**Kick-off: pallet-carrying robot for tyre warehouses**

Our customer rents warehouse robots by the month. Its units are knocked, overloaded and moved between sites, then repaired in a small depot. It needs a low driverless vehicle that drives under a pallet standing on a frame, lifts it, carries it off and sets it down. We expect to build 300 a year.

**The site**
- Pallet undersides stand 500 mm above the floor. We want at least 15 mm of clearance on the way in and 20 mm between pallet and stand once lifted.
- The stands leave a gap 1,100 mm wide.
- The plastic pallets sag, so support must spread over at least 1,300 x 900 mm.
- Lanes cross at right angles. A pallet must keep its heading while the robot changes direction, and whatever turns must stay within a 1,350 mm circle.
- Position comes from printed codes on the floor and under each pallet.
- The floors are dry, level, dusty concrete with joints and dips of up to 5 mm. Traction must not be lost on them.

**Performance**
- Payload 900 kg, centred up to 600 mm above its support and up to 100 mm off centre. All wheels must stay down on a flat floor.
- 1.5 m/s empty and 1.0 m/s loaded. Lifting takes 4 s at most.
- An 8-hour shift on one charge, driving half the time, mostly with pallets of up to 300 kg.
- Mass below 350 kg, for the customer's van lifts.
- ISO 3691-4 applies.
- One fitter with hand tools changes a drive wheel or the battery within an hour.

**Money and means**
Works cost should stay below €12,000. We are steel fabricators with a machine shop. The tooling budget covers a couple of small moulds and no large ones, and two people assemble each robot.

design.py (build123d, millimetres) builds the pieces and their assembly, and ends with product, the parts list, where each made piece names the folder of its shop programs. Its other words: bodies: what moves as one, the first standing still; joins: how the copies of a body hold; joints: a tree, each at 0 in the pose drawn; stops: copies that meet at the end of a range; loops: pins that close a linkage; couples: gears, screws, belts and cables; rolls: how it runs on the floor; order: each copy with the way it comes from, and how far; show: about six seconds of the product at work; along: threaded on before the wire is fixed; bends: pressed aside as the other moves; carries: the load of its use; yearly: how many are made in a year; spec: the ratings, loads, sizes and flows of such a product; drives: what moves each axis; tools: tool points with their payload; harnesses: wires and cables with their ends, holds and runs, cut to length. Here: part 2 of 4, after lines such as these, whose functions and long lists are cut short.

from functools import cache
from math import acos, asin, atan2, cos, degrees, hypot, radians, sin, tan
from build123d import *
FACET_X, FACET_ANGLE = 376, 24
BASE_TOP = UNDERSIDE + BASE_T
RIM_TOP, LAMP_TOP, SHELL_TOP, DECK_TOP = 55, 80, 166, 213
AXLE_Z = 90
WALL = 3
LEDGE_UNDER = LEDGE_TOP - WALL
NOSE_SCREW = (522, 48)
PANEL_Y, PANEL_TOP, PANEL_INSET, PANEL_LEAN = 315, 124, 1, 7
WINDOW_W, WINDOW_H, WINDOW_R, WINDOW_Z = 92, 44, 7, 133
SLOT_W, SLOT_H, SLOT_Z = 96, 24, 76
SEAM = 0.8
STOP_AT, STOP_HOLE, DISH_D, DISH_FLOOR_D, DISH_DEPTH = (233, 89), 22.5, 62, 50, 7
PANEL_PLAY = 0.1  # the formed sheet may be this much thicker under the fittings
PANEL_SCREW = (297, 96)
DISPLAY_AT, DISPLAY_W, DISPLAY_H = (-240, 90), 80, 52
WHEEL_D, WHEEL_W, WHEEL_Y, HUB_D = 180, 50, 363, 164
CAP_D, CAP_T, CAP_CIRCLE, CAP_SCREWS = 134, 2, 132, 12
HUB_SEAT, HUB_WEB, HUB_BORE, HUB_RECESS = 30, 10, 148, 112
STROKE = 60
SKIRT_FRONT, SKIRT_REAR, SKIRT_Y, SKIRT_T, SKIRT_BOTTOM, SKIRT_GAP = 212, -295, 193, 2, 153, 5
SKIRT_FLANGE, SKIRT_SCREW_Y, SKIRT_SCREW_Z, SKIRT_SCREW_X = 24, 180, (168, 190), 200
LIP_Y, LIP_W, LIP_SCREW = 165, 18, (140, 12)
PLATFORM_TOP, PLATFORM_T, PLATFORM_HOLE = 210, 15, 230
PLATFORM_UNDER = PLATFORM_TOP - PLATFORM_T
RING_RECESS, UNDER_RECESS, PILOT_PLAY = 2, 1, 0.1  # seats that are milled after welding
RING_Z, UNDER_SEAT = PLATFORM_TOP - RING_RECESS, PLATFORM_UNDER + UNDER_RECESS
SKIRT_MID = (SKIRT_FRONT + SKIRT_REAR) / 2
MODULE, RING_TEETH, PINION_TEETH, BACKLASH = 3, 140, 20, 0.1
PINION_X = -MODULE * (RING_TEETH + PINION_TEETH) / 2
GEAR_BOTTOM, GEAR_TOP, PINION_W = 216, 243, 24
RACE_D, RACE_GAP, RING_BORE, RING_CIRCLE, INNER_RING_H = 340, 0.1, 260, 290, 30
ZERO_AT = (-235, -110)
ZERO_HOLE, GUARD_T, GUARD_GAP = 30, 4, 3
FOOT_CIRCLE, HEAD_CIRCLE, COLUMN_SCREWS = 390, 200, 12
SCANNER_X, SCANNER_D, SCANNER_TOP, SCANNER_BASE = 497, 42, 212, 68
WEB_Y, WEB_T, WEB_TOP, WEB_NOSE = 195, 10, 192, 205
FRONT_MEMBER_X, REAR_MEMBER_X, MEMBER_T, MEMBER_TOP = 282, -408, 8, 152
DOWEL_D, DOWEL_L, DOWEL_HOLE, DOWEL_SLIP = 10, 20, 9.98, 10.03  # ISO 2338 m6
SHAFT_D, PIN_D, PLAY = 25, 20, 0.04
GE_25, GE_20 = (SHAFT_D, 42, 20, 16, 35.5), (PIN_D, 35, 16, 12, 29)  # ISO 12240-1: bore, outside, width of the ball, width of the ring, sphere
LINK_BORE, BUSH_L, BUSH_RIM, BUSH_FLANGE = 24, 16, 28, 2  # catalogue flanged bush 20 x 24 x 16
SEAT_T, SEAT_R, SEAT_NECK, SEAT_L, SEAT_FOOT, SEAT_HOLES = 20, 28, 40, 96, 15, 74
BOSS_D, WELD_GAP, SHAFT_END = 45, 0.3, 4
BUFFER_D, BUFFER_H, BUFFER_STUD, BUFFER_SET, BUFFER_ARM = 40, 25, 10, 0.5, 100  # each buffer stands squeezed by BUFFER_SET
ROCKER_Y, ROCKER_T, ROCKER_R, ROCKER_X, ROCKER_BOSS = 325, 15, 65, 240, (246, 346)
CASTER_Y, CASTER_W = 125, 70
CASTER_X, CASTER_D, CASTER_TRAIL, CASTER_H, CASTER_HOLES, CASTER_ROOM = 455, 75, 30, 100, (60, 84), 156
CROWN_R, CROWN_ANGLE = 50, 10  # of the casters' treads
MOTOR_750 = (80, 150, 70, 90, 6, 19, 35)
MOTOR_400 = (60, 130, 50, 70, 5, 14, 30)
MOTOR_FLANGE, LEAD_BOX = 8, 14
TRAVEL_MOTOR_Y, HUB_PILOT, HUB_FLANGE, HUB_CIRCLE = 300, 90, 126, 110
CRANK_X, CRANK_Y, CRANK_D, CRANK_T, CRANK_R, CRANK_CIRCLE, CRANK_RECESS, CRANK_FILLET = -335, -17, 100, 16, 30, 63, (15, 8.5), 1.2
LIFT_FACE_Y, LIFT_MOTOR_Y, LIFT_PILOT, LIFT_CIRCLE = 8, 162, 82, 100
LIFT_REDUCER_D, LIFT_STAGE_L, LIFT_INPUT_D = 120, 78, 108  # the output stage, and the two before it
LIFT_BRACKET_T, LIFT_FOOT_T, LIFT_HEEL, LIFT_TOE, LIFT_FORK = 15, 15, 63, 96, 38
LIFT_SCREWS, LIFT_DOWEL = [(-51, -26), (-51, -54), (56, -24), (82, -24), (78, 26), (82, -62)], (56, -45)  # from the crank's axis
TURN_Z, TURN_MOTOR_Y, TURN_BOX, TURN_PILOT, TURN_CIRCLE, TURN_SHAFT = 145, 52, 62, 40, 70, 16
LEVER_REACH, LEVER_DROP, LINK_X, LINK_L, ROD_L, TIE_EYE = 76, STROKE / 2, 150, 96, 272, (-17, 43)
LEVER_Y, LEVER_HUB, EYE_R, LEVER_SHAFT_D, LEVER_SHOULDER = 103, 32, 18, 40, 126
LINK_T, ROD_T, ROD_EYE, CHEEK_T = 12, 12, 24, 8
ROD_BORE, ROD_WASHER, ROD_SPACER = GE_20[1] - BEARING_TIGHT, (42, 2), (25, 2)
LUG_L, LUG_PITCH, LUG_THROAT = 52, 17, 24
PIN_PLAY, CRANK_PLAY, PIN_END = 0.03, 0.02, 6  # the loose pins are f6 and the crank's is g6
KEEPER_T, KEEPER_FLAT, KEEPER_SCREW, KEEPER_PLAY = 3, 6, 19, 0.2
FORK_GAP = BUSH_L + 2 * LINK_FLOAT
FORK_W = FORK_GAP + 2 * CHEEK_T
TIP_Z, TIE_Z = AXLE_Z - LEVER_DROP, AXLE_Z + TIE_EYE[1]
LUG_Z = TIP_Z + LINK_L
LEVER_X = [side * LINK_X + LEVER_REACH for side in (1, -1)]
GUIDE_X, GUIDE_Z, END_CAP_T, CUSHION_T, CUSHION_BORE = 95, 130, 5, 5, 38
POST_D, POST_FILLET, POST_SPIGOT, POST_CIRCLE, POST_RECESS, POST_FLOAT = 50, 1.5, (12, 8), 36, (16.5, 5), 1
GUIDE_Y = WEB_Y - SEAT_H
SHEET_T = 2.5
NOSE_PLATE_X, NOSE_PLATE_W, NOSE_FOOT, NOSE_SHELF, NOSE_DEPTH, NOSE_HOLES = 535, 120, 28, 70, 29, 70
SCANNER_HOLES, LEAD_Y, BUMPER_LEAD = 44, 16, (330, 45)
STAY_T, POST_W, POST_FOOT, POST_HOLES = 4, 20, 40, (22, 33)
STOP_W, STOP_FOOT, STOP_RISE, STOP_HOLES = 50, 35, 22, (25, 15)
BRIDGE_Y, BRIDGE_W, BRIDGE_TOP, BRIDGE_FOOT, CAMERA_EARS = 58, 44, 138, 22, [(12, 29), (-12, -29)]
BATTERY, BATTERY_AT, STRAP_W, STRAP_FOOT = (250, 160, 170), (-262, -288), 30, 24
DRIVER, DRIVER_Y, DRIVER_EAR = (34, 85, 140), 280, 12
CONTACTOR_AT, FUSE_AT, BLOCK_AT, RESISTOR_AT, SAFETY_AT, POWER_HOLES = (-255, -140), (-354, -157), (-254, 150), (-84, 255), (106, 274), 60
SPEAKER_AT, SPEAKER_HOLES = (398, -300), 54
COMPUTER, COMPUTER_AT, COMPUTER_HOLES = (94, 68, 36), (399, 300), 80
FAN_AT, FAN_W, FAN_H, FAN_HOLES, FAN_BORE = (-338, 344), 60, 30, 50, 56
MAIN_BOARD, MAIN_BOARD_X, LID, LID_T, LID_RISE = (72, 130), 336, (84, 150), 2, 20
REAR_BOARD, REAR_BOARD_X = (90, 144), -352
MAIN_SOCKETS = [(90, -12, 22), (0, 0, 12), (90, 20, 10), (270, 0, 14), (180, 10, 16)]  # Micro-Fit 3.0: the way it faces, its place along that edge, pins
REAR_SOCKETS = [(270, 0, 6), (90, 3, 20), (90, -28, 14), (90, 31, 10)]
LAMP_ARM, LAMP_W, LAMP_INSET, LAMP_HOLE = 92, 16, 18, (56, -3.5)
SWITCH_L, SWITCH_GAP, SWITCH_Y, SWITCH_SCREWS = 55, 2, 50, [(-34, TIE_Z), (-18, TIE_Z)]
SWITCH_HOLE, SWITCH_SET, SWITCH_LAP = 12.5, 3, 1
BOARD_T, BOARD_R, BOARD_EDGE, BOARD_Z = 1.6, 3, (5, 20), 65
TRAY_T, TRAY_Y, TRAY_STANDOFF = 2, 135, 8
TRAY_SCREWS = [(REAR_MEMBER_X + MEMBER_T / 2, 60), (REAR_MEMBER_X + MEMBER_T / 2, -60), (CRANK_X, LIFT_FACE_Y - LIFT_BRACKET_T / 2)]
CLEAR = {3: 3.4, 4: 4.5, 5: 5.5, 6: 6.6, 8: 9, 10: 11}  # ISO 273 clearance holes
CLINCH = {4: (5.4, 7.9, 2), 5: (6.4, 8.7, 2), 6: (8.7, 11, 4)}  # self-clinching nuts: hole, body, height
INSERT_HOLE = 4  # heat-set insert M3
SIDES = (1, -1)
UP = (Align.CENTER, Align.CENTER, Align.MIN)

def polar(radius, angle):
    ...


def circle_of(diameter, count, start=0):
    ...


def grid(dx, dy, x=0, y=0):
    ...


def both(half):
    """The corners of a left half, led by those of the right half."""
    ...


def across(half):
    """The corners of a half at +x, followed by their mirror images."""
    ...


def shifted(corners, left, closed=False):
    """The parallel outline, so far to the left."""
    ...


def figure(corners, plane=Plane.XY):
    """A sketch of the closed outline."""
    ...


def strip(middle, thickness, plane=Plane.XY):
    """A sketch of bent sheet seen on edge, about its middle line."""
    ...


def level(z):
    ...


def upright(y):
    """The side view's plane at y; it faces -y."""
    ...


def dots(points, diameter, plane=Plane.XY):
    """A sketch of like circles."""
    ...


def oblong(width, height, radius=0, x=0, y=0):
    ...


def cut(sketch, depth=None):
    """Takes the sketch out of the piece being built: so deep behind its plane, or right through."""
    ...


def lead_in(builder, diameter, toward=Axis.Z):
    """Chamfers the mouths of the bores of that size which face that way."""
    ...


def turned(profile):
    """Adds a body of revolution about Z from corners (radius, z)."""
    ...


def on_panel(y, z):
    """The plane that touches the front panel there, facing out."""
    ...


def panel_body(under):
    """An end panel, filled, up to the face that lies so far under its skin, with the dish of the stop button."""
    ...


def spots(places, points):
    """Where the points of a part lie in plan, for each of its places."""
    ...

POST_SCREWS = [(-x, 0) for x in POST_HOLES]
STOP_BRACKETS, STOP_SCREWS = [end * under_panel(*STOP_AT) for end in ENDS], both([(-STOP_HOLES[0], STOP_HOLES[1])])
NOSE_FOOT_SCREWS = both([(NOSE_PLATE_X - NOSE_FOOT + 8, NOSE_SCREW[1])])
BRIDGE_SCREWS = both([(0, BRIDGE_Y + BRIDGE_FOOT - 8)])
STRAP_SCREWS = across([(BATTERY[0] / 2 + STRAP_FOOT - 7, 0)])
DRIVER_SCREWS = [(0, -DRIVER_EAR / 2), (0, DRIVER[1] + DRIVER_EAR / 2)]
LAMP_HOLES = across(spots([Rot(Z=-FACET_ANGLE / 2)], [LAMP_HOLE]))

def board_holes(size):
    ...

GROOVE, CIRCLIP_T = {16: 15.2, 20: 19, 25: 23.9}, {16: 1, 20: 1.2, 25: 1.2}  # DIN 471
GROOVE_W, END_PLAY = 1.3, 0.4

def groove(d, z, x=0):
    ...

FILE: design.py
def make_hub_cap():
    with BuildPart() as cap:
        with BuildSketch() as sketch:
            Circle(CAP_D / 2)
            with PolarLocations(CAP_CIRCLE / 2, CAP_SCREWS):
                Circle(4.5)
            fillet([v for v in sketch.vertices() if abs(hypot(v.X, v.Y) - CAP_D / 2) < 0.01], 2)
        extrude(amount=CAP_T)
        cut(dots(circle_of(CAP_CIRCLE, CAP_SCREWS), CLEAR[4]))
    return cap.part


# ---------------------------------------------------------------- lift

TIP, DRIVE_EYE = (-LEVER_REACH, -LEVER_DROP), (-LEVER_DROP, LEVER_REACH)
ROD_END = (LEVER_X[1] + DRIVE_EYE[0], AXLE_Z + DRIVE_EYE[1])
ROD_SPAN = hypot(ROD_END[0] - CRANK_X, LEVER_REACH)
CRANK_ANGLE = degrees(atan2(LEVER_REACH, ROD_END[0] - CRANK_X) + acos((CRANK_R**2 + ROD_SPAN**2 - ROD_L**2) / (2 * CRANK_R * ROD_SPAN)))
CRANK_PIN = (CRANK_X + polar(CRANK_R, CRANK_ANGLE)[0], AXLE_Z + polar(CRANK_R, CRANK_ANGLE)[1])
ROD_ANGLE = degrees(atan2(ROD_END[1] - CRANK_PIN[1], ROD_END[0] - CRANK_PIN[0]))
CRANK_SCREWS = circle_of(CRANK_CIRCLE, 8)[1:]


KEEPER_WAYS = {TIP: 22, TIE_EYE: 250, DRIVE_EYE: 292}  # from each eye to its keeper's screw


def lever_plate(*eyes):
    with BuildPart() as lever:
        with BuildSketch() as sketch:
            Circle(LEVER_HUB)
            for x, y in eyes:
                way, spread = degrees(atan2(y, x)), degrees(acos((LEVER_HUB - EYE_R) / hypot(x, y)))
                hub = [polar(LEVER_HUB, way + side * spread) for side in SIDES]
                add(figure(hub + spots([Pos(x, y)], [polar(EYE_R, way - side * spread) for side in SIDES])))
            with Locations(*eyes):
                Circle(EYE_R)
            if crotch := [v for v in sketch.vertices() if hypot(v.X, v.Y) > LEVER_HUB + 0.1 and min(hypot(v.X - x, v.Y - y) for x, y in eyes) > EYE_R + 0.1]:
                fillet(crotch, 25)
        extrude(amount=CHEEK_T)
        Hole((LEVER_SHAFT_D + WELD_GAP) / 2)
        cut(dots(eyes, PIN_D))
        lead_in(lever, PIN_D)
        cut(dots(spots([Pos(*eye) * Rot(Z=KEEPER_WAYS[eye]) for eye in eyes], [(KEEPER_SCREW, 0)]), 6))
    return lever.part


def make_lift_lever():
    """Two make a lever; they are welded on their outer faces, with a spacer between them."""
    return lever_plate(TIP, TIE_EYE)


def make_drive_cheek():
    return lever_plate(DRIVE_EYE)


LEVER_SHAFT_END = LEVER_SHOULDER + GE_25[2] + 1


def make_lever_shaft():
    """It is straightened on its journals after the levers are welded on"""
    with BuildPart() as shaft:
        Cylinder((SHAFT_D - PLAY) / 2, 2 * LEVER_SHAFT_END)
        chamfer(shaft.edges().filter_by(GeomType.CIRCLE), 1)
        Cylinder(LEVER_SHAFT_D / 2, 2 * LEVER_SHOULDER - END_PLAY)
        chamfer(shaft.edges().filter_by(GeomType.CIRCLE).group_by(SortBy.RADIUS)[-1], 1)
    return shaft.part


def link(length, eye, bore, thickness):
    with BuildPart() as bar:
        with BuildSketch() as sketch:
            Rectangle(length, 26, align=(Align.MIN, Align.CENTER))
            with Locations((0, 0), (length, 0)):
                Circle(eye)
            fillet([v for v in sketch.vertices() if 0 < v.X < length], 20)
        extrude(amount=thickness)
        cut(dots([(0, 0), (length, 0)], bore))
        lead_in(bar, bore)
    return bar.part


def make_lift_link():
    return link(LINK_L, EYE_R, LINK_BORE, LINK_T)


def make_tie_link():
    return link(2 * LINK_X, EYE_R, LINK_BORE, LINK_T)


def make_connecting_rod():
    return link(ROD_L, ROD_EYE, ROD_BORE, ROD_T)


def make_rod_washer():
    """Wider than the rod's bore, it keeps the rod on the crank pin whatever its bearing does"""
    with BuildPart() as washer:
        Cylinder(ROD_WASHER[0] / 2, ROD_WASHER[1], align=UP)
        Hole(PIN_D / 2 + 0.15)
    return washer.part


SPACER_BORE = PIN_D + 0.1


def make_rod_spacer():
    """Its chamfer clears the fillet of the crank pin"""
    with BuildPart() as spacer:
        Cylinder(ROD_SPACER[0] / 2, ROD_SPACER[1], align=UP)
        Hole(SPACER_BORE / 2)
        chamfer(spacer.edges().filter_by(GeomType.CIRCLE).group_by(SortBy.RADIUS)[0].sort_by(Axis.Z)[0], CRANK_FILLET)
    return spacer.part


TIE_GRIP = FORK_W + FORK_GAP
TIE_PIN_L = TIE_GRIP + 5


def kept_pin(length):
    """It slides in by hand from the cheek's face at Z = 0; the keeper in its slot stops it from turning and from walking."""
    with BuildPart() as pin:
        extrude(dots([(0, 0)], PIN_D - PIN_PLAY, level(-length)), length + PIN_END)
        chamfer(pin.edges().filter_by(GeomType.CIRCLE), 0.8)
        cut(figure(oblong(PIN_D, KEEPER_T + KEEPER_PLAY, 0, KEEPER_FLAT + PIN_D / 2, KEEPER_T / 2), Plane.XZ))
    return pin.part


def make_link_pin():
    return kept_pin(FORK_W)


def make_tie_pin():
    """It passes both cheeks of its lever, and carries the tie link beside them."""
    with BuildPart() as pin:
        add(kept_pin(TIE_PIN_L))
        groove(PIN_D, -TIE_GRIP - GROOVE_W)
    return pin.part


def make_pin_keeper():
    with BuildPart() as keeper:
        extrude(figure(both([(KEEPER_FLAT + KEEPER_PLAY, 12, 1), (12, 12, 3), (KEEPER_SCREW + 7, 6, 5)])), KEEPER_T)
        cut(dots([(KEEPER_SCREW, 0)], CLEAR[6]))
    return keeper.part


CRANK_GRIP = CRANK_T + ROD_SPACER[1] + GE_20[2] + ROD_WASHER[1]


def make_crank():
    """Disc and pin are one piece: the rod's 11.5 kN bend the pin's root with 147 MPa."""
    with BuildPart() as crank:
        Cylinder(CRANK_D / 2, CRANK_T, align=UP)
        Hole(SHAFT_D / 2)
        chamfer(crank.edges().filter_by(GeomType.CIRCLE).group_by(Axis.Z)[0], 0.8)
        extrude(dots([(CRANK_R, 0)], PIN_D - CRANK_PLAY), CRANK_GRIP + SHAFT_END)
        chamfer(crank.edges().sort_by(Axis.Z)[-1], 0.8)
        fillet(crank.edges().filter_by_position(Axis.Z, CRANK_T - 0.1, CRANK_T + 0.1).sort_by(SortBy.RADIUS)[0], CRANK_FILLET)
        groove(PIN_D, CRANK_GRIP + END_PLAY, CRANK_R)
        with Locations(Pos(Z=CRANK_T)), Locations(*CRANK_SCREWS):
            CounterBoreHole(CLEAR[8] / 2, CRANK_RECESS[0] / 2, CRANK_RECESS[1])
    return crank.part


def make_drive_bracket():
    """The rod tips it backward, so a long toe holds its front down."""
    radius, floor = MEMBER_TOP - AXLE_Z, BASE_TOP - AXLE_Z
    sole, toe = floor + LIFT_FOOT_T, LIFT_TOE - 8
    with BuildPart() as bracket:
        extrude(figure([(-radius, radius, 44), (-radius, sole), (-LIFT_FORK, sole), (-LIFT_FORK, floor), (LIFT_FORK, floor), (LIFT_FORK, sole),
            (toe, sole), (toe, sole + 12, 10), (radius, 12, 10), (radius, radius, 44)]), LIFT_BRACKET_T)
        Hole(LIFT_PILOT / 2)
        lead_in(bracket, LIFT_PILOT)
        cut(dots(circle_of(LIFT_CIRCLE, 8, 22.5), CLEAR[8]))
        cut(dots([(0, -LIFT_BRACKET_T / 2)], 4, -upright(radius)), 10)
    return bracket.part


def make_drive_foot():
    """It lies before the crank, with screws on both sides of the bracket's toe and a dowel under the rod."""
    wide = LIFT_FORK + 10
    with BuildPart() as foot:
        extrude(figure([(LIFT_FORK, -78, 8), (LIFT_TOE, -78, 8), (LIFT_TOE, 42, 8), (wide, 42, 5), (wide, LIFT_FACE_Y, 2), (LIFT_FORK, LIFT_FACE_Y)]), LIFT_FOOT_T)
        cut(dots([(x, y) for x, y in LIFT_SCREWS if x > 0], CLEAR[10]))
        cut(dots([LIFT_DOWEL], DOWEL_SLIP))
    return foot.part


def make_drive_heel():
    """It lies behind the crank, where the rod presses the bracket down. Between it and the foot, drill, boring head and driver reach the bracket straight."""
    wide = LIFT_FORK + 10
    with BuildPart() as heel:
        extrude(figure([(-LIFT_HEEL, -67, 12), (-LIFT_FORK, -67, 12), (-LIFT_FORK, LIFT_FACE_Y), (-wide, LIFT_FACE_Y, 2), (-wide, 20, 2), (-LIFT_HEEL, 20, 5)]), LIFT_FOOT_T)
        cut(dots([(x, y) for x, y in LIFT_SCREWS if x < 0], CLEAR[10]))
    return heel.part


POST_BOTTOM = GUIDE_Z - STROKE - CUSHION_T
POST_RUN, POST_L = STROKE + SEAT_T + 2 * CUSHION_T, UNDER_SEAT - POST_BOTTOM
POSTS, POST_TAPS, POST_TAP_L = both([(GUIDE_X, -GUIDE_Y)]), circle_of(POST_CIRCLE, 4, 45), 16


def make_guide_post():
    """Its broad head takes the moment, so that the ball in which it slides bears only side force."""
    with BuildPart() as post:
        turned([(0, 0), ((SHAFT_D - PLAY) / 2, 0), ((SHAFT_D - PLAY) / 2, POST_RUN, POST_FILLET), (POST_D / 2, POST_RUN), (POST_D / 2, POST_L), (0, POST_L)])
        extrude(dots([(0, 0)], POST_SPIGOT[0] - PLAY, level(POST_L)), POST_SPIGOT[1])
        ends = post.edges().filter_by(GeomType.CIRCLE).sort_by(Axis.Z)
        chamfer([ends[0], ends[-1]], 1)
        Cylinder(8 / 2, POST_TAP_L, align=UP, mode=Mode.SUBTRACT)
        cut(dots(POST_TAPS, 8, level(POST_L)), POST_TAP_L)
    return post.part


def make_end_cap():
    with BuildPart() as cap:
        Cylinder(POST_D / 2, END_CAP_T, align=UP)
        Hole(CLEAR[8] / 2)
    return cap.part


def make_cushion():
    """It ends the stroke, and gives the last 1.4 if the crank runs on over a dead centre."""
    with BuildPart() as cushion:
        Cylinder(POST_D / 2, CUSHION_T, align=UP)
        Hole(CUSHION_BORE / 2)
    return cushion.part


LUG_H = UNDER_SEAT - LUG_Z
LUG_OUTLINE = across([(EYE_R, -EYE_R, EYE_R), (LUG_L / 2, LUG_THROAT - 4, 12), (LUG_L / 2, LUG_H)])
LUGS, LUG_TAPS = grid(2 * LINK_X, 2 * LEVER_Y), across([(LUG_PITCH, 0)])


def make_platform_lug():
    """A fork, pinned to its link on the bench; the platform is screwed down onto it."""
    with BuildPart() as lug:
        extrude(figure(LUG_OUTLINE), FORK_W)
        cut(figure(oblong(2 * LUG_L, 2 * LUG_THROAT), level(FORK_W - CHEEK_T)), FORK_GAP)
        Hole(PIN_D / 2)
        lead_in(lug, PIN_D)
        cut(dots([(0, KEEPER_SCREW)], 6, level(FORK_W)), CHEEK_T)
        cut(dots([(x, -FORK_W / 2) for x, _ in LUG_TAPS], 10, -upright(LUG_H)), LUG_H - LUG_THROAT)
    return lug.part


RING_SCREWS, RING_DOWELS = circle_of(RING_CIRCLE, 8, 22.5), circle_of(RING_CIRCLE, 1)
POST_BOLTS, LUG_BOLTS = (spots([Pos(*at) for at in places], taps) for places, taps in ((POSTS, POST_TAPS), (LUGS, LUG_TAPS)))
POST_SEAT, LUG_SEAT, LUG_RECESS = POST_D + 4, (LUG_L + 20, FORK_W + PILOT_PLAY, 9.5), (20, 8)
TURN_SCREWS = spots([Pos(PINION_X, 0)], circle_of(TURN_CIRCLE, 4, 45))
SKIRT_SCREWS_X = [SKIRT_MID + k * SKIRT_SCREW_X for k in (-1, 0, 1)]
SKIRT_HALF = (SKIRT_FRONT - SKIRT_REAR) / 2
PLATFORM_OUTLINE = oblong(2 * (SKIRT_HALF - 2 * SKIRT_T) - 1, 2 * (SKIRT_Y - SKIRT_T), 5, SKIRT_MID)
LIP_SCREWS = grid(2 * (SKIRT_HALF - SKIRT_T - LIP_SCREW[1]), 2 * LIP_SCREW[0], SKIRT_MID)


def make_platform():
    edge = SKIRT_Y - SKIRT_T
    with BuildPart() as platform:
        extrude(figure(PLATFORM_OUTLINE), PLATFORM_T)
        Hole(PLATFORM_HOLE / 2)
        cut(dots(RING_SCREWS, 8))
        cut(dots(RING_DOWELS, DOWEL_HOLE))
        cut(dots([(PINION_X, 0)], TURN_PILOT))
        lead_in(platform, TURN_PILOT)
        cut(dots([ZERO_AT], SWITCH_HOLE))  # for the zero switch
        cut(dots(TURN_SCREWS, CLEAR[6]))
        cut(dots([(0, 0)], RACE_D + PILOT_PLAY, level(PLATFORM_T)), RING_RECESS)
        lead_in(platform, RACE_D + PILOT_PLAY)
        cut(dots(POSTS, POST_SEAT, level(PLATFORM_T)), RING_RECESS)
        cut(dots(POSTS, POST_SEAT, level(UNDER_RECESS)), UNDER_RECESS)
        for at in POSTS:  # slots: the posts find the spacing of their guides before their screws are tightened
            cut(figure(oblong(POST_SPIGOT[0], POST_SPIGOT[0] + 2 * POST_FLOAT, POST_SPIGOT[0] / 2, *at)))
        with Locations(Pos(Z=PLATFORM_T - RING_RECESS)), Locations(*POST_BOLTS):
            CounterBoreHole(8 / 2 + POST_FLOAT, POST_RECESS[0] / 2, POST_RECESS[1])
        for at in LUGS:
            cut(figure(oblong(*LUG_SEAT, *at), level(UNDER_RECESS)), UNDER_RECESS)
        with Locations(Pos(Z=PLATFORM_T)), Locations(*LUG_BOLTS):
            CounterBoreHole(CLEAR[10] / 2, LUG_RECESS[0] / 2, LUG_RECESS[1])
        for side in SIDES:
            cut(dots([(x, 0) for x in SKIRT_SCREWS_X], 4, Plane((0, side * edge, PLATFORM_T / 2), x_dir=(1, 0, 0), z_dir=(0, side, 0))), 10)
        cut(dots(LIP_SCREWS, 4))
    return platform.part


def pinion_guard_line():
    half = MODULE * (PINION_TEETH / 2 + 1) + GUARD_GAP + GUARD_T / 2
    ring = MODULE * (RING_TEETH / 2 + 1) + GUARD_GAP
    return both([(round(-PINION_X - (ring**2 - half**2) ** 0.5), half), (-half, half, 1.5 * GUARD_T)])


def make_pinion_guard():
    """A fence round the pinion and both nips of the gears; the guard disc is its lid"""
    with BuildPart() as guard:
        extrude(strip(pinion_guard_line(), GUARD_T), GEAR_TOP - GUARD_GAP - PLATFORM_TOP)
    return guard.part


def make_camera_window():
    """It shuts the platform's opening over the code camera"""
    with BuildPart() as pane:
        Cylinder(RING_BORE / 2 - 2, WALL, align=UP)
    return pane.part


def side_skirt_line():
    return across([(SKIRT_HALF - 1.5 * SKIRT_T, SKIRT_Y - SKIRT_FLANGE), (SKIRT_HALF - 1.5 * SKIRT_T, SKIRT_Y - SKIRT_T / 2, 1.5 * SKIRT_T)])


def make_side_skirt():
    with BuildPart() as skirt:
        extrude(strip(side_skirt_line(), SKIRT_T, level(SKIRT_BOTTOM)), PLATFORM_TOP - SKIRT_BOTTOM)
        cut(dots([(x - SKIRT_MID, PLATFORM_TOP - PLATFORM_T / 2) for x in SKIRT_SCREWS_X], CLEAR[4], Plane.XZ))
        cut(dots([(SKIRT_SCREW_Y, z) for z in SKIRT_SCREW_Z], CLINCH[4][0], Plane.YZ))
    return skirt.part


def end_skirt_line():
    top = PLATFORM_TOP + SKIRT_T / 2
    return [(SKIRT_BOTTOM, SKIRT_T / 2), (top, SKIRT_T / 2, 1.5 * SKIRT_T), (top, -LIP_W)]


def make_end_skirt():
    """Its lip is screwed down on the platform, and is notched for the pinion guard."""
    shoulder, top = PLATFORM_TOP - 1.5 * SKIRT_T, PLATFORM_TOP + SKIRT_T
    with BuildPart() as skirt:
        extrude(strip(end_skirt_line(), SKIRT_T, Plane.YZ), LIP_Y, both=True)
        extrude(figure(across([(SKIRT_Y, SKIRT_BOTTOM, 2), (SKIRT_Y, shoulder, 2)])), SKIRT_T)
        cut(dots(across([(SKIRT_SCREW_Y, z) for z in SKIRT_SCREW_Z]), CLEAR[4]))
        cut(dots(across([LIP_SCREW]), CLEAR[4], -upright(top)), SKIRT_T)
        cut(figure(oblong(90, 14, 3, 0, LIP_W), -upright(top)), SKIRT_T)
    return skirt.part


def gear(teeth, plane, turn=0):
    """A sketch of involute teeth of 20 degrees, with one tooth at that angle."""
    pitch = MODULE * teeth / 2
    base, root, tip = pitch * cos(radians(20)), pitch - 1.25 * MODULE, pitch + MODULE
    involute = lambda r: degrees(tan(acos(base / r)) - acos(base / r))
    half = lambda r: 90 / teeth - degrees(BACKLASH / 2 / pitch) + involute(pitch) - involute(max(r, base))
    radii = [max(base, root) + (tip - max(base, root)) * f for f in (0, 0.1, 0.3, 0.6, 1)]
    parts = []
    for k in range(teeth):
        middle = turn + 360 * k / teeth
        for side in SIDES:
            parts.append(Edge.make_spline([Vector(polar(r, middle + side * half(r))) for r in radii]))
            if base > root:
                parts.append(Edge.make_line(polar(root, middle + side * half(base)), polar(base, middle + side * half(base))))
        parts.append(Edge.make_three_point_arc(*(polar(tip, middle + side * half(tip)) for side in (-1, 0, 1))))
        parts.append(Edge.make_three_point_arc(*(polar(root, middle + 180 / teeth + side * (180 / teeth - half(root))) for side in (-1, 0, 1))))
    face = Face(Wire(parts))
    return plane * (face if face.normal_at().Z > 0 else -face)


KEY, PINION_RECESS = 5, (30, 5)  # DIN 6885 key 5 x 5
KEYWAY_TOP = TURN_SHAFT / 2 + 2.3
PINION_Z = GEAR_TOP - 1 - PINION_W


def make_pinion():
    with BuildPart() as pinion:
        extrude(gear(PINION_TEETH, Plane.XY), PINION_W)
        with Locations(Pos(Z=PINION_W)):
            CounterBoreHole(TURN_SHAFT / 2, PINION_RECESS[0] / 2, PINION_RECESS[1])
        cut(figure(oblong(KEYWAY_TOP, KEY, 0, KEYWAY_TOP / 2)))
    return pinion.part


# ---------------------------------------------------------------- brackets and boards

BEND = 1.5 * SHEET_T
FOOT_LINE = BASE_TOP + SHEET_T / 2


def nose_bracket_line():
    x, top = NOSE_PLATE_X - SHEET_T / 2, LEDGE_UNDER - SHEET_T / 2
    return [(NOSE_PLATE_X - NOSE_FOOT, FOOT_LINE), (x, FOOT_LINE, BEND), (x, top, BEND), (NOSE_PLATE_X - NOSE_SHELF, top)]


def make_nose_bracket():
    """It carries what looks through the two windows, the scanner, and the middle of the shell."""
    with BuildPart() as bracket:
        extrude(strip(nose_bracket_line(), SHEET_T, Plane.XZ), NOSE_PLATE_W / 2, both=True)
        cut(dots(NOSE_FOOT_SCREWS, CLEAR[5], level(RIM_TOP)), RIM_TOP)
        cut(dots(across([(NOSE_HOLES / 2, WINDOW_Z), (NOSE_HOLES / 2, SLOT_Z)]), CLEAR[4], Plane.YZ))
        cut(dots([(LEAD_Y, WINDOW_Z), (-LEAD_Y, SLOT_Z)], 18, Plane.YZ))
        shelf = level(LEDGE_UNDER)
        cut(dots(grid(SCANNER_HOLES, SCANNER_HOLES, SCANNER_X), CLINCH[4][0], shelf), SHEET_T)
        cut(figure(oblong(38, 24, 5, SCANNER_X), shelf), SHEET_T)
        cut(dots(both([NOSE_SCREW]), CLINCH[6][0], shelf), SHEET_T)
    return bracket.part


POST_BACK, POST_FACE = WALL + STAY_T + 0.06, Pos(Z=PANEL_SCREW[1]) * Rot(Y=90 - PANEL_LEAN)
STOP_BACK, STOP_FACE = DISH_DEPTH + WALL + STAY_T, Pos(Z=STOP_AT[1]) * Rot(Y=90 - PANEL_LEAN)
STAY_LINE, STAY_BEND = BASE_TOP + STAY_T / 2, 1.5 * STAY_T


def leaning(back, height, z):
    """A point on the middle line of a stay that leans with the panel, and whose far face lies so far behind the skin at that height."""
    return (STAY_T / 2 - back) / cos(radians(PANEL_LEAN)) + (height - z) * tan(radians(PANEL_LEAN)), z


def panel_post_line():
    knee, top = (leaning(POST_BACK, PANEL_SCREW[1], z) for z in (SLOT_Z, PANEL_SCREW[1] + 10))
    return [(-POST_FOOT, STAY_LINE), (knee[0], STAY_LINE, STAY_BEND), (*knee, STAY_BEND), top]


def make_panel_post():
    with BuildPart() as post:
        extrude(strip(panel_post_line(), STAY_T, Plane.XZ), POST_W / 2, both=True)
        cut(dots(POST_SCREWS, CLEAR[4]))
        cut(dots([(0, 0)], CLINCH[4][0], Plane(POST_FACE)))
    return post.part


def stop_bracket_line():
    heel, top = (leaning(STOP_BACK, STOP_AT[1], z) for z in (STAY_LINE, STOP_AT[1] + STOP_RISE))
    return [(-STOP_FOOT, STAY_LINE), (*heel, STAY_BEND), top]


def make_stop_bracket():
    """The stop button clamps it behind the panel's dish, and it takes the blow to the base plate: a kick of 150 N gives 82 MPa and 0.2 of give"""
    with BuildPart() as bracket:
        extrude(strip(stop_bracket_line(), STAY_T, Plane.XZ), STOP_W / 2, both=True)
        cut(dots(STOP_SCREWS, CLEAR[6]))
        cut(dots([(0, 0)], STOP_HOLE, Plane(STOP_FACE)))
    return bracket.part


def hat_line(half, top, foot):
    return across([(half + foot, FOOT_LINE), (half, FOOT_LINE, BEND), (half, top - SHEET_T / 2, BEND)])


BRIDGE_LINE = hat_line(BRIDGE_Y, BRIDGE_TOP, BRIDGE_FOOT)
STRAP_LINE = hat_line((BATTERY[0] + SHEET_T + 1) / 2, BASE_TOP + BATTERY[2], STRAP_FOOT)


def make_camera_bridge():
    with BuildPart() as bridge:
        extrude(strip(BRIDGE_LINE, SHEET_T, Plane.YZ), BRIDGE_W / 2, both=True)
        cut(dots(BRIDGE_SCREWS, CLEAR[5]))
        cut(dots(across(CAMERA_EARS), CLINCH[4][0]))
    return bridge.part


def make_battery_strap():
    with BuildPart() as strap:
        extrude(strip(STRAP_LINE, SHEET_T, Plane.XZ), STRAP_W / 2, both=True)
        cut(dots(STRAP_SCREWS, CLEAR[5]))
    return strap.part


SWITCH_X = [LEVER_X[0] + side * (TIE_EYE[0] - PIN_D / 2 + SWITCH_LAP) for side in SIDES]
SWITCH_LINE = [(SWITCH_X[0] - 16, -SWITCH_Y), (FRONT_MEMBER_X - SHEET_T / 2, -SWITCH_Y, BEND), (FRONT_MEMBER_X - SHEET_T / 2, SWITCH_SCREWS[1][0] + 9)]


def make_switch_bracket():
    """The edge of a tie link's pin comes before a switch in the last 2 of the stroke at each end; the slots set the point."""
    with BuildPart() as bracket:
        extrude(strip(SWITCH_LINE, SHEET_T, level(TIE_Z)), 13, both=True)
        for x in SWITCH_X:
            cut(figure(oblong(SWITCH_HOLE + 2 * SWITCH_SET, SWITCH_HOLE, SWITCH_HOLE / 2, x, TIE_Z), Plane.XZ))
        cut(dots(SWITCH_SCREWS, CLINCH[5][0], Plane.YZ))
    return bracket.part

def make_board_tray():
    front = REAR_BOARD_X + REAR_BOARD[0] / 2 + 4
    with BuildPart() as tray:
        extrude(figure(both([(REAR_MEMBER_X - 2, TRAY_Y, 5), (front, TRAY_Y, 5)])), TRAY_T)
        cut(dots(TRAY_SCREWS, CLEAR[4]))
        cut(dots(spots([Pos(REAR_BOARD_X, 0)], board_holes(REAR_BOARD)), 4.2))
    return tray.part


def make_board_lid():
    """It keeps drips, swarf and tools off the main board"""
    with BuildPart() as lid:
        extrude(figure(oblong(*LID, 5)), LID_T)
        cut(dots(board_holes(MAIN_BOARD), CLEAR[3]))
    return lid.part


def socket_pegs(size, facing, along, pins):
    """Where the locating pegs of a side-entry Micro-Fit 3.0 socket stand."""
    (x, y), spread = polar(1, facing), 0.75 * pins - 3.65 if pins > 6 else 0
    return [(x * (size[0] / 2 - 5.15) + abs(y) * (along + s), y * (size[1] / 2 - 5.15) + abs(x) * (along + s)) for s in {spread, -spread}]


def bare_board(outline, holes, pegs=()):
    with BuildPart() as board:
        extrude(figure(outline), BOARD_T)
        cut(dots(holes, 3.2))
        for points in pegs:
            cut(dots(points, 3))
    return board.part


def controller_board(size, sockets):
    return bare_board(oblong(*size, BOARD_R), board_holes(size), [socket_pegs(size, *socket) for socket in sockets])


def make_main_board():
    return controller_board(MAIN_BOARD, MAIN_SOCKETS)


def make_rear_board():
    return controller_board(REAR_BOARD, REAR_SOCKETS)


LAMP_LINE = [polar(LAMP_ARM, 180 + FACET_ANGLE / 2), (0, 0), polar(LAMP_ARM, -FACET_ANGLE / 2)]
LAMP_OUTLINE = [(x, y, BOARD_R) for x, y, _ in shifted(LAMP_LINE, -LAMP_W / 2) + shifted(LAMP_LINE, LAMP_W / 2)[::-1]]


def make_lamp_board():
    """Its two like arms follow the lens, so that it serves all four corners."""
    return bare_board(LAMP_OUTLINE, LAMP_HOLES)


# ---------------------------------------------------------------- standard parts


def barrel(d, start, end, mode=Mode.ADD, at=(0, 0)):
    extrude(dots([at], d, level(start)), end - start, mode=mode)


def block(corners, start, end, mode=Mode.ADD):
    extrude(figure(corners, level(start)), end - start, mode=mode)


def hexagon(flats):
    return circle_of(flats / cos(radians(30)), 6)


HEADS = {  # across, high, key
    "ISO4762": {3: (5.5, 3, 2.5), 4: (7, 4, 3), 5: (8.5, 5, 4), 6: (10, 6, 5), 8: (13, 8, 6), 10: (16, 10, 8)},
    "ISO7380": {3: (5.7, 1.65, 2), 4: (7.6, 2.2, 2.5), 5: (9.5, 2.75, 3), 6: (10.5, 3.3, 4), 8: (14, 4.4, 5), 10: (17.5, 5.5, 6)},
    "ISO10642": {5: (11.2, 0, 3), 10: (22.4, 0, 6)},
}


@cache
def make_screw(name):
    standard, size = name.split(" M")
    d, length = map(int, size.split("x"))
    head, high, key = HEADS[standard][d]
    shapes = {
        "ISO4762": [(d / 2, 0), (head / 2, 0), (head / 2, high, d / 10)],
        "ISO7380": [(d / 2, 0), (head / 2, 0), (head / 2, 0.2 * high), (0.3 * head, high, 0.3 * d)],
        "ISO10642": [(d / 2, (d - head) / 2), (head / 2, 0)],
    }
    with BuildPart() as screw:
        turned([(0, high), (0, -length), (d / 2, -length), *shapes[standard]])
        cut(figure(hexagon(key), level(high)), 0.4 * d)
    return screw.part


COVER_SCREW_L = 14


def make_cover_screw():
    """ISO 7380-2 M6: its flange spreads the load on the plastic."""
    with BuildPart() as screw:
        add(make_screw(f"ISO7380 M6x{COVER_SCREW_L}"))
        turned([(3, 0), (6.8, 0), (6.8, 1.2, 0.4), (3, 1.2)])
    return screw.part


@cache
def make_clinch_nut(d):
    hole, body, height = CLINCH[d]
    with BuildPart() as nut:
        barrel(body, 0, height)
        barrel(hole, -0.9, 0)
        Hole(d / 2)
    return nut.part


def make_insert():
    with BuildPart() as insert:
        barrel(INSERT_HOLE, -WALL, 0)
        Hole(3 / 2)
    return insert.part


def make_nut(d, flats, height):
    with BuildPart() as nut:
        block(hexagon(flats), 0, height)
        Hole(d / 2)
    return nut.part


PILLAR_FLATS, STUD_L, PILLAR_TAP = {3: 5.5, 5: 8, 6: 10}, 8, 12


def make_pillar(d, length):
    """Hexagon spacer, male and female."""
    with BuildPart() as pillar:
        block(hexagon(PILLAR_FLATS[d]), 0, length)
        barrel(d, -STUD_L, 0)
        barrel(d, length - PILLAR_TAP, length, Mode.SUBTRACT)
    return pillar.part


def make_standoff():
    with BuildPart() as standoff:
        barrel(4.2, 0, TRAY_STANDOFF)
        Hole(3 / 2)
    return standoff.part


def make_bush():
    with BuildPart() as bush:
        barrel(LINK_BORE + 0.04, 0, BUSH_L - BUSH_FLANGE)
        barrel(BUSH_RIM, -BUSH_FLANGE, 0)
        Hole(PIN_D / 2)
        chamfer(bush.edges().filter_by(GeomType.CIRCLE).group_by(SortBy.RADIUS)[0], 0.6)
    return bush.part


def make_circlip(d):
    with BuildPart() as ring:
        barrel(d + 5, 0, CIRCLIP_T[d], at=(-0.6, 0))
        extrude(dots(both([(d / 2 + 1.6, 3)]), 4.4), CIRCLIP_T[d])
        Hole(GROOVE[d] / 2)
        cut(dots(both([(d / 2 + 1.8, 3)]), 1.8))
        cut(figure(oblong(d, 1.2, 0, d / 2)))
    return ring.part


def make_dowel():
    with BuildPart() as dowel:
        barrel(DOWEL_D, 0, DOWEL_L)
        chamfer(dowel.edges().filter_by(GeomType.CIRCLE), 1)
    return dowel.part


def make_ball_inner(bore, outside, width, _, sphere):
    with BuildPart() as ring:
        Sphere(sphere / 2)
        Box(outside, outside, width, mode=Mode.INTERSECT)
        Hole(bore / 2)
    return ring.part


def make_ball_outer(bore, outside, _, width, sphere):
    with BuildPart() as ring:
        Cylinder(outside / 2, width)
        Sphere(sphere / 2 + 0.05, mode=Mode.SUBTRACT)
    return ring.part


def make_buffer():
    with BuildPart() as buffer:
        barrel(BUFFER_D, 0, BUFFER_H)
        fillet(buffer.edges().sort_by(Axis.Z)[-1], 1)
        barrel(8, -BUFFER_STUD, 0)
    return buffer.part


# ---------------------------------------------------------------- bought units


def make_caster_plate():
    with BuildPart() as plate:
        block(oblong(CASTER_HOLES[0] + 20, CASTER_HOLES[1] + 20, 10), CASTER_H - 6, CASTER_H)
        barrel(64, CASTER_H - 12, CASTER_H - 6)
        barrel(20, CASTER_H - 19, CASTER_H - 12)
        cut(dots(grid(*CASTER_HOLES), CLEAR[8]))
    return plate.part


def make_caster_fork():
    axle, crown = (-CASTER_TRAIL, CASTER_D / 2), CASTER_H - 21
    with BuildPart() as fork:
        barrel(68, crown, CASTER_H - 12.05)
        extrude(figure([(-32, crown), (axle[0] - 16, axle[1] - 14, 12), (axle[0] + 12, axle[1] - 14, 12), (28, crown)], Plane.XZ), 5, both=True)
        cut(dots([axle], 14.9, Plane.XZ))
        barrel(20.1, CASTER_H - 19.1, CASTER_H, Mode.SUBTRACT)
    return fork.part


def make_caster_wheel():
    """The crowned tread scrubs little as the caster swivels."""
    half = (CASTER_W / 2 - 6) / 2
    peak = CASTER_D / 2 + CROWN_R * (1 / cos(radians(CROWN_ANGLE)) - 1)
    edge = peak - half * tan(radians(CROWN_ANGLE))
    with BuildPart() as wheel:
        turned([(7.5, 5.1), (16, 5.1), (16, 6), (edge, 6, 4), (peak, 6 + half, CROWN_R), (edge, CASTER_W / 2, 4), (28, CASTER_W / 2), (26, CASTER_W / 2 - 3), (7.5, CASTER_W / 2 - 3)])
    return wheel.part


def make_caster_axle():
    with BuildPart() as axle:
        Cylinder(7.45, CASTER_W)
        barrel(24, CASTER_W / 2 - 2.9, CASTER_W / 2)
        mirror(about=Plane.XY)
    return axle.part


def make_motor(frame, length, pilot, circle, screw, shaft, _):
    """Flange on Z = 0; behind it the stator, the brake and the encoder, with the box for the leads at -X."""
    with BuildPart() as motor:
        for start, end, size in ((0, 0.56, frame), (0.56, 0.57, frame - 3), (0.57, 0.82, frame), (0.82, 1, frame - 6)):
            block(oblong(size, size, 6), -end * length, -start * length)
        for x, y in circle_of(circle + 14, 4, 45):
            block(oblong(22, 22, 6, x, y), -length, -MOTOR_FLANGE, Mode.SUBTRACT)
        block(oblong(2 * LEAD_BOX, 28, 3, -frame / 2), 6 - length, 44 - length)
        barrel(pilot - PLAY, 0, 3)
        cut(dots(circle_of(circle, 4, 45), CLEAR[screw]))
        barrel(shaft + 0.1, 10 - length, 3, Mode.SUBTRACT)
        barrel(frame / 2 + 1, -length / 2 - 0.1, -14.9, Mode.SUBTRACT)
    return motor.part


def make_rotor(frame, length, pilot, circle, screw, shaft, reach):
    with BuildPart() as rotor:
        barrel(shaft, 12 - length, reach)
        barrel(frame / 2, -length / 2, -15)
        block(oblong(screw, screw, 0, shaft / 2 - 0.5), 8, reach)  # DIN 6885 key
    return rotor.part


SUN_DEPTH = 12


def make_reducer_input(motor, length):
    """The coupling hub and sun shaft, from the motor's flange onward."""
    *_, screw, shaft, reach = motor
    with BuildPart() as hub:
        barrel(shaft + 12, 3.2, reach + 4)
        barrel(12, reach + 4, length + SUN_DEPTH)
        barrel(shaft, 0, reach, Mode.SUBTRACT)
        block(oblong(screw, screw, 0, shaft / 2 - 0.5), 0, reach, Mode.SUBTRACT)
    return hub.part


def motor_socket(motor, length):
    """Cuts a reducer's seat for its motor, and the room of its input."""
    _, _, pilot, circle, screw, shaft, reach = motor
    barrel(pilot, 0, 4, Mode.SUBTRACT)
    barrel(shaft + 12.1, 0, reach + 4.1, Mode.SUBTRACT)
    barrel(12.1, 0, length + 1, Mode.SUBTRACT)
    extrude(dots(circle_of(circle, 4, 45), screw), 14, mode=Mode.SUBTRACT)


HUB_FACE, HUB_OUT, HUB_SUN = ROCKER_Y - TRAVEL_MOTOR_Y, WHEEL_Y + HUB_SEAT - TRAVEL_MOTOR_Y, 50
LIFT_FACE, LIFT_OUT, LIFT_SUN = LIFT_MOTOR_Y - LIFT_FACE_Y, LIFT_MOTOR_Y - CRANK_Y, 90
TURN_FACE, TURN_SUN = PLATFORM_UNDER - TURN_Z, TURN_MOTOR_Y - 10.1 - SUN_DEPTH


def make_hub_reducer():
    with BuildPart() as case:
        block(oblong(MOTOR_750[0], MOTOR_750[0], 6), 0, HUB_FACE - 10)
        barrel(HUB_FLANGE, HUB_FACE - 10, HUB_FACE)
        barrel(HUB_PILOT - PLAY, HUB_FACE, HUB_OUT - 5)
        cut(dots(circle_of(HUB_CIRCLE, 8, 22.5), CLEAR[8]))
        motor_socket(MOTOR_750, HUB_SUN)
        barrel(72.1, HUB_SUN + 0.9, HUB_OUT, Mode.SUBTRACT)
    return case.part


def make_output_flange(d, start, end, spigot, holes):
    with BuildPart() as carrier:
        barrel(d, start + 1, end)
        barrel(spigot - PLAY, end, end + 5)
        chamfer(carrier.edges().sort_by(Axis.Z)[-1], 0.8)
        cut(dots(holes, 8, level(end)), 16)
        barrel(12.1, start, start + SUN_DEPTH + 0.1, Mode.SUBTRACT)
    return carrier.part


def make_lift_reducer():
    with BuildPart() as case:
        block(oblong(MOTOR_750[0], MOTOR_750[0], 6), 0, 27)
        barrel(LIFT_INPUT_D - 3, 27, LIFT_FACE)
        for start in (27, 52):
            barrel(LIFT_INPUT_D, start, start + 23)
        barrel(LIFT_REDUCER_D, LIFT_FACE - LIFT_STAGE_L, LIFT_FACE)
        barrel(LIFT_PILOT - PLAY, LIFT_FACE, LIFT_OUT - 5)
        cut(dots(circle_of(LIFT_CIRCLE, 8, 22.5), 8, level(LIFT_FACE)), 18)
        motor_socket(MOTOR_750, LIFT_SUN)
        barrel(76.1, LIFT_SUN + 0.9, LIFT_OUT, Mode.SUBTRACT)
    return case.part


def make_turn_reducer():
    """Right-angle case: the motor's face on Z = 0, the output toward +X."""
    face = Plane((TURN_FACE, 0, TURN_MOTOR_Y), x_dir=(0, 1, 0), z_dir=(1, 0, 0))
    with BuildPart() as case:
        block(oblong(MOTOR_400[0], MOTOR_400[0], 4), 0, TURN_MOTOR_Y)
        extrude(figure(oblong(TURN_BOX, TURN_BOX, 4), face), -TURN_FACE - TURN_BOX / 2)
        extrude(dots([(0, 0)], TURN_PILOT - PLAY, face), 8)
        motor_socket(MOTOR_400, TURN_MOTOR_Y)
        cut(dots(circle_of(TURN_CIRCLE, 4, 45), 6, face), 15)
        cut(dots([(0, 0)], 20.1, face.offset(8)), TURN_FACE + 23.1)
    return case.part


PINION_CLIP = PINION_Z + PINION_W - PINION_RECESS[1]


def make_turn_shaft():
    with BuildPart() as shaft:
        barrel(20, TURN_Z - 15, PINION_Z)
        barrel(TURN_SHAFT - 0.02, PINION_Z, PINION_CLIP + SHAFT_END)
        chamfer(shaft.edges().sort_by(Axis.Z)[-1], 0.8)
        block(oblong(KEY, KEY - 0.02, 0, TURN_SHAFT / 2 - 0.5), PINION_Z + 1, PINION_CLIP - 1)
        groove(TURN_SHAFT, PINION_CLIP)
    return shaft.part


RACE_Z = (GEAR_BOTTOM + RING_Z + INNER_RING_H) / 2


def make_inner_ring():
    top = RING_Z + INNER_RING_H
    with BuildPart() as ring:
        turned([(RING_BORE / 2, RING_Z), (RACE_D / 2, RING_Z), (RACE_D / 2, RACE_Z - 5), (RACE_D / 2 + 5, RACE_Z),
            (RACE_D / 2, RACE_Z + 5), (RACE_D / 2, top), (RING_BORE / 2, top)])
        cut(dots(RING_SCREWS, CLEAR[8]))
        cut(dots(RING_DOWELS, DOWEL_D + 3 * PILOT_PLAY))  # the platform's recess centres it, the dowel only clocks it
    return ring.part


def make_ring_gear():
    race = RACE_D / 2 + RACE_GAP
    with BuildPart() as ring:
        extrude(gear(RING_TEETH, level(GEAR_BOTTOM), 180 / RING_TEETH), GEAR_TOP - GEAR_BOTTOM)
        revolve(figure([(0, GEAR_BOTTOM), (race, GEAR_BOTTOM), (race, RACE_Z - 5), (race + 5, RACE_Z), (race, RACE_Z + 5), (race, GEAR_TOP), (0, GEAR_TOP)], Plane.XZ),
            Axis.Z, mode=Mode.SUBTRACT)
        cut(dots(circle_of(FOOT_CIRCLE, COLUMN_SCREWS), 8, level(GEAR_TOP)), 20)
    return ring.part


SCANNER_SEAT, SCANNER_SOCKETS = LEDGE_UNDER + 5, {"RJ45": (7, 16, 17), "JST XH 6": (-10, 7, 19)}  # place, length, width


def make_scanner():
    base = SHELL_TOP + 3
    with BuildPart() as scanner:
        block(oblong(SCANNER_BASE, SCANNER_BASE, 10), LEDGE_UNDER, base)
        chamfer(scanner.edges().group_by(Axis.Z)[-1], 2)
        turned([(0, base), (SCANNER_D / 2, base), (SCANNER_D / 2, base + 12), (SCANNER_D / 2 - 1, base + 13), (SCANNER_D / 2 - 1, SCANNER_TOP, 2), (0, SCANNER_TOP)])
        cut(dots(grid(SCANNER_HOLES, SCANNER_HOLES), CLEAR[4]))
        cut(dots(grid(SCANNER_HOLES, SCANNER_HOLES), 8, level(base)), base - SCANNER_SEAT)  # its screws are sunk, and turned from above
        for x, length, width in SCANNER_SOCKETS.values():
            block(oblong(length, width, 1, x), LEDGE_UNDER - SOCKET_RISE, LEDGE_UNDER)
    return scanner.part


def window_unit(width, height, radius, depth, eyes, eye_d, eye_depth, socket=LEAD_Y):
    """A unit that fills a window of the nose; its back lies on Z = 0."""
    with BuildPart() as unit:
        block(oblong(width - 2 * SEAM, height - 2 * SEAM, radius - SEAM), 0, depth)
        extrude(dots(across([(NOSE_HOLES / 2, 0)]), 4), 8, mode=Mode.SUBTRACT)
        block(oblong(14, 7, 1, socket), -SOCKET_RISE, 0)
        cut(dots([(x, 0) for x in eyes], eye_d, level(depth)), eye_depth)
    return unit.part


def make_obstacle_camera():
    return window_unit(WINDOW_W, WINDOW_H, WINDOW_R, NOSE_DEPTH, (-26, 0, 26), 13, 0.3)


def make_charging_socket():
    return window_unit(WINDOW_W, WINDOW_H, WINDOW_R, NOSE_DEPTH, (-17, 17), 16, 16)


def make_floor_sensor():
    return window_unit(SLOT_W, SLOT_H, SLOT_H / 2, NOSE_DEPTH + 2, (-30, -20), 7, 0.3, -LEAD_Y)


BUTTON_L, NUT_Z = 26, -WALL - PANEL_PLAY


def make_button():
    with BuildPart() as button:
        turned([(0, -BUTTON_L), (9.5, -BUTTON_L), (9.5, 0), (11, 0), (10, 2), (7.5, 2), (7.5, 1), (7, 1), (7, 2), (0, 2)])
    return button.part


COLLAR_T, STOP_NECK, STOP_L = 2, 20, 30


def make_stop_button():
    """Its shoulder lies on the yellow collar."""
    with BuildPart() as button:
        turned([(0, -STOP_NECK), (11, -STOP_NECK), (11, 0), (14, 0), (14, 4), (9, 4), (9, 9), (15, 9), (15, 17, 3), (0, 19)])
    return button.part


def make_stop_collar():
    with BuildPart() as collar:
        barrel(DISH_FLOOR_D - 2, 0, COLLAR_T)
        Hole(STOP_HOLE / 2)
    return collar.part


def make_contact_block():
    with BuildPart() as contacts:
        barrel(30, -12, 0)
        block(oblong(30, 30, 3), -STOP_L, -12)
        barrel(22, -12, 0, Mode.SUBTRACT)
    return contacts.part


DISPLAY_DEPTH = 20


def make_display():
    """The gasket behind its bezel follows the panel."""
    with BuildPart() as display:
        block(oblong(DISPLAY_W + 4, DISPLAY_H + 2, 4), -2, 2)
        add(on_panel(*DISPLAY_AT).location.inverse() * panel_body(0), mode=Mode.SUBTRACT)
        block(oblong(DISPLAY_W - 14, DISPLAY_H - 10, 4), -DISPLAY_DEPTH, 1)
        cut(figure(oblong(DISPLAY_W - 8, DISPLAY_H - 8, 1), level(2)), 0.5)
    return display.part


def make_proximity_switch():
    """Its face lies on Z = 0."""
    with BuildPart() as switch:
        barrel(12, -SWITCH_L, 0)
    return switch.part


CAMERA_W, CAMERA_H = 42, 32


def make_code_camera():
    with BuildPart() as camera:
        block(oblong(CAMERA_W, CAMERA_W, 4), 0, CAMERA_H)
        for x, y in CAMERA_EARS:
            block(oblong(12, 20, 4, x, y * 0.85), 0, SHEET_T)
        cut(dots(CAMERA_EARS, CLEAR[4]))
        barrel(38, CAMERA_H, CAMERA_H + 6)
        barrel(20, CAMERA_H + 6, CAMERA_H + 16)
        barrel(15, CAMERA_H + 14, CAMERA_H + 16, Mode.SUBTRACT)
    return camera.part


SOCKET_RISE, CHARGE_SOCKET = 2, (45, 100)
BATTERY_SOCKETS = {"power": (-84, 80, 58, 29), "data": (-98, 156, 14, 11)}  # along, up, width, height


def make_battery():
    """With the lift up and the rear cover and shell off, it is lifted over the rim by its two handles and drawn out sideways."""
    length, width, height = BATTERY
    with BuildPart() as pack:
        Box(length, width, height, align=UP)
        fillet(pack.edges(), 5)
        cut(figure(oblong(length, STRAP_W + 0.4), level(height)), SHEET_T)
        chamfer(pack.edges().filter_by(Axis.Y).filter_by(lambda e: abs(e.center().Z - height + SHEET_T) < 0.01), 1.5)
        for side in SIDES:
            cut(figure(oblong(100, 40, 8, 0, 46 * side), level(height)), 20)
            block(oblong(100, 10, 0, 0, 46 * side), height - 5, height)
        for x, z, w, h in BATTERY_SOCKETS.values():
            extrude(figure(oblong(w, h, 2, x, z), upright(width / 2)), -SOCKET_RISE)
        extrude(figure(oblong(22, 14, 2, *CHARGE_SOCKET), Plane.YZ.offset(-length / 2)), -SOCKET_RISE)
    return pack.part


DRIVER_SOCKETS = {"motor": (22, 24, 17), "encoder": (50, 15, 11), "supply": (76, 24, 13), "resistor": (104, 20, 12), "speed": (126, 20, 8)}  # up, width, height
DRIVER_BUS = (20, 60)


def make_servo_driver():
    """Its sockets face -Y, the two for the bus face up."""
    width, depth, height = DRIVER
    with BuildPart() as driver:
        block(oblong(width, depth + 2 * DRIVER_EAR, 3, 0, depth / 2), 0, SHEET_T)
        block(oblong(width, depth, 2, 0, depth / 2), 0, height)
        for k in range(1, 10):
            block(oblong(10, 4, 0, width / 2, k * depth / 10), 10, height, Mode.SUBTRACT)
        for z, w, h in DRIVER_SOCKETS.values():
            extrude(figure(oblong(w, h, 1, 0, z), Plane.XZ), 1)
        for y in DRIVER_BUS:
            block(oblong(26, 8, 1, 0, y), height, height + 1)
        cut(dots(DRIVER_SCREWS, CLEAR[4]))
    return driver.part


def eared_foot(width, holes=POWER_HOLES):
    block(oblong(width, holes + 12, 5), 0, SHEET_T)
    cut(dots(both([(0, holes / 2)]), CLEAR[4]))


CONTACTOR_D, CONTACTOR_H, FUSE_H, STUD_PITCH, TONGUE_T = 44, 42, 20, 30, 1
BLOCK_H, BLOCK_WAYS, BLOCK_POLES = 26, (-17, -8, 1, 10, 22, -25), 12  # four drivers, the feed, the precharge tap


CONTACTOR_PLAN, FUSE_PLAN = oblong(CONTACTOR_D, CONTACTOR_D, CONTACTOR_D / 2), oblong(22, 48, 3)
HOOD_T, HOOD_H, HOOD_SKIRT, HOOD_PLAY, HOOD_CATCH, HOOD_BARB, SNOUT = 1.5, 14, 9, 0.2, 4, 0.5, (24, 13)


def catch_groove(outline, top):
    block(outline, top - 2 * HOOD_CATCH, top - HOOD_CATCH, Mode.SUBTRACT)
    block(shifted(outline, HOOD_BARB + HOOD_PLAY, True), top - 2 * HOOD_CATCH, top - HOOD_CATCH)


def make_contactor():
    with BuildPart() as contactor:
        eared_foot(24)
        block(CONTACTOR_PLAN, 0, CONTACTOR_H)
        catch_groove(CONTACTOR_PLAN, CONTACTOR_H)
        extrude(dots(both([(0, STUD_PITCH / 2)]), 5, level(CONTACTOR_H)), 10)
        block(oblong(36, 3), CONTACTOR_H, CONTACTOR_H + 10)
    return contactor.part


def make_fuse_holder():
    with BuildPart() as holder:
        eared_foot(22)
        block(FUSE_PLAN, 0, FUSE_H)
        catch_groove(FUSE_PLAN, FUSE_H)
        extrude(dots(both([(0, STUD_PITCH / 2)]), 5, level(FUSE_H)), 10)
        block(oblong(12, 14, 1), FUSE_H, FUSE_H + 7)
    return holder.part


def make_terminal_cover(outline, *ways):
    """It snaps over both studs; a snout covers each cable lug, which leaves at that angle."""
    (length, width), half = SNOUT, outline[0][0]
    with BuildPart() as hood:
        for wall, foot, mode in ((HOOD_T, 0, Mode.ADD), (0, -HOOD_SKIRT, Mode.SUBTRACT)):
            block(shifted(outline, -HOOD_PLAY - wall, True), -HOOD_SKIRT, HOOD_H + wall, mode)
            for side, way in zip(SIDES, ways):
                block(spots([Pos(0, side * STUD_PITCH / 2) * Rot(Z=way)], oblong(length, width + 2 * wall, 0, length / 2)), foot, HOOD_H + wall, mode)
        for side in SIDES:
            barb = [(half - HOOD_BARB, -HOOD_CATCH), (half + HOOD_BARB, -HOOD_CATCH), (half + HOOD_BARB, -HOOD_CATCH - 3)]
            extrude(figure([(side * x, z) for x, z in barb], Plane.XZ), 4, both=True)
            block(oblong(3, 6, 0, side * (half - 1)), 0, HOOD_H)
    return hood.part


def make_terminal_block():
    with BuildPart() as terminals:
        eared_foot(40)
        block(oblong(60, 46, 3), 0, BLOCK_H)
        cut(dots(both([(x, BLOCK_POLES / 2) for x in BLOCK_WAYS]), 5, level(BLOCK_H)), 2)
    return terminals.part


SPEAKER_H = 30


def make_speaker():
    with BuildPart() as speaker:
        block(oblong(SPEAKER_HOLES + 12, SPEAKER_HOLES + 12, 6), 0, SHEET_T)
        turned([(0, 0), (31, 0), (31, 6), (20, 18), (20, SPEAKER_H), (0, SPEAKER_H)])
        Cone(28, 10, 12, align=UP, mode=Mode.SUBTRACT)
        cut(dots(grid(SPEAKER_HOLES, SPEAKER_HOLES), CLEAR[4]))
    return speaker.part


COMPUTER_SOCKETS = {"RJ45": (-10, 16, 15), "USB-A": (10, 16, 9)}  # across, width, height


def make_computer():
    length, width, height = COMPUTER
    with BuildPart() as computer:
        eared_foot(30, COMPUTER_HOLES)
        block(oblong(length, width, 4), 0, height)
        extrude(dots(across([(38, 20)]), 10, level(height)), 80)
        fillet(computer.edges().group_by(Axis.Z)[-1], 3)
        for k in range(-3, 4):
            cut(figure(oblong(4, width, 0, 8 * k), level(height)), 6)
        for y, w, h in COMPUTER_SOCKETS.values():
            extrude(figure(oblong(w, h, 1, y, height / 3), Plane.YZ.offset(length / 2)), 1)
    return computer.part


SAFETY, SAFETY_SOCKETS = (110, 48, 56), {16: (4, -12), 14: (-26, 12), 12: (30, 12)}  # pins and place


def make_safety_controller():
    with BuildPart() as controller:
        eared_foot(30)
        block(oblong(*SAFETY[:2], 3), 0, SAFETY[2])
        for pins, at in SAFETY_SOCKETS.items():
            block(oblong(3.81 * pins + 3, 9, 1, *at), SAFETY[2], SAFETY[2] + 1)
    return controller.part


RESISTOR = (65, 46, 26)


def make_braking_resistor():
    length, width, height = RESISTOR
    with BuildPart() as resistor:
        eared_foot(length)
        block(oblong(length, width), 0, height)
        for y in (-18, -12, 12, 18):
            cut(figure(oblong(length, 3, 0, 0, y), level(height)), 8)
    return resistor.part


def make_fan():
    """It draws through a filter mat in the floor and sweeps the deck over the drivers; the air leaves round the skirt and the wheel. Its blades stand still"""
    with BuildPart() as fan:
        block(oblong(FAN_W, FAN_W, 4), 0, FAN_H)
        Hole(FAN_BORE / 2)
        barrel(26, 6, FAN_H)
        with Locations(Pos(Z=1), Pos(Z=FAN_H - 1)), GridLocations(8, 0, 6, 1):
            Box(2, FAN_BORE, 2)
        with Locations(Pos(Z=FAN_H - 10)), PolarLocations(FAN_BORE / 2 - 8, 7), Locations(Rot(X=40)):
            Box(17, 14, 1.2)
        cut(dots(grid(FAN_HOLES, FAN_HOLES), CLEAR[4]))
    return fan.part


TRIM_T, TRIM_LEG, GATE_TRIM_L = 1.5, 3, 45


def web_trim(line):
    with BuildPart() as trim:
        extrude(figure(shifted(line, TRIM_T) + shifted(line, -TRIM_LEG)[::-1], Plane.XZ), WEB_T / 2 + TRIM_T, both=True)
        extrude(figure(line + shifted(line, -2 * TRIM_LEG)[::-1], Plane.XZ), WEB_T / 2, both=True, mode=Mode.SUBTRACT)
    return trim.part
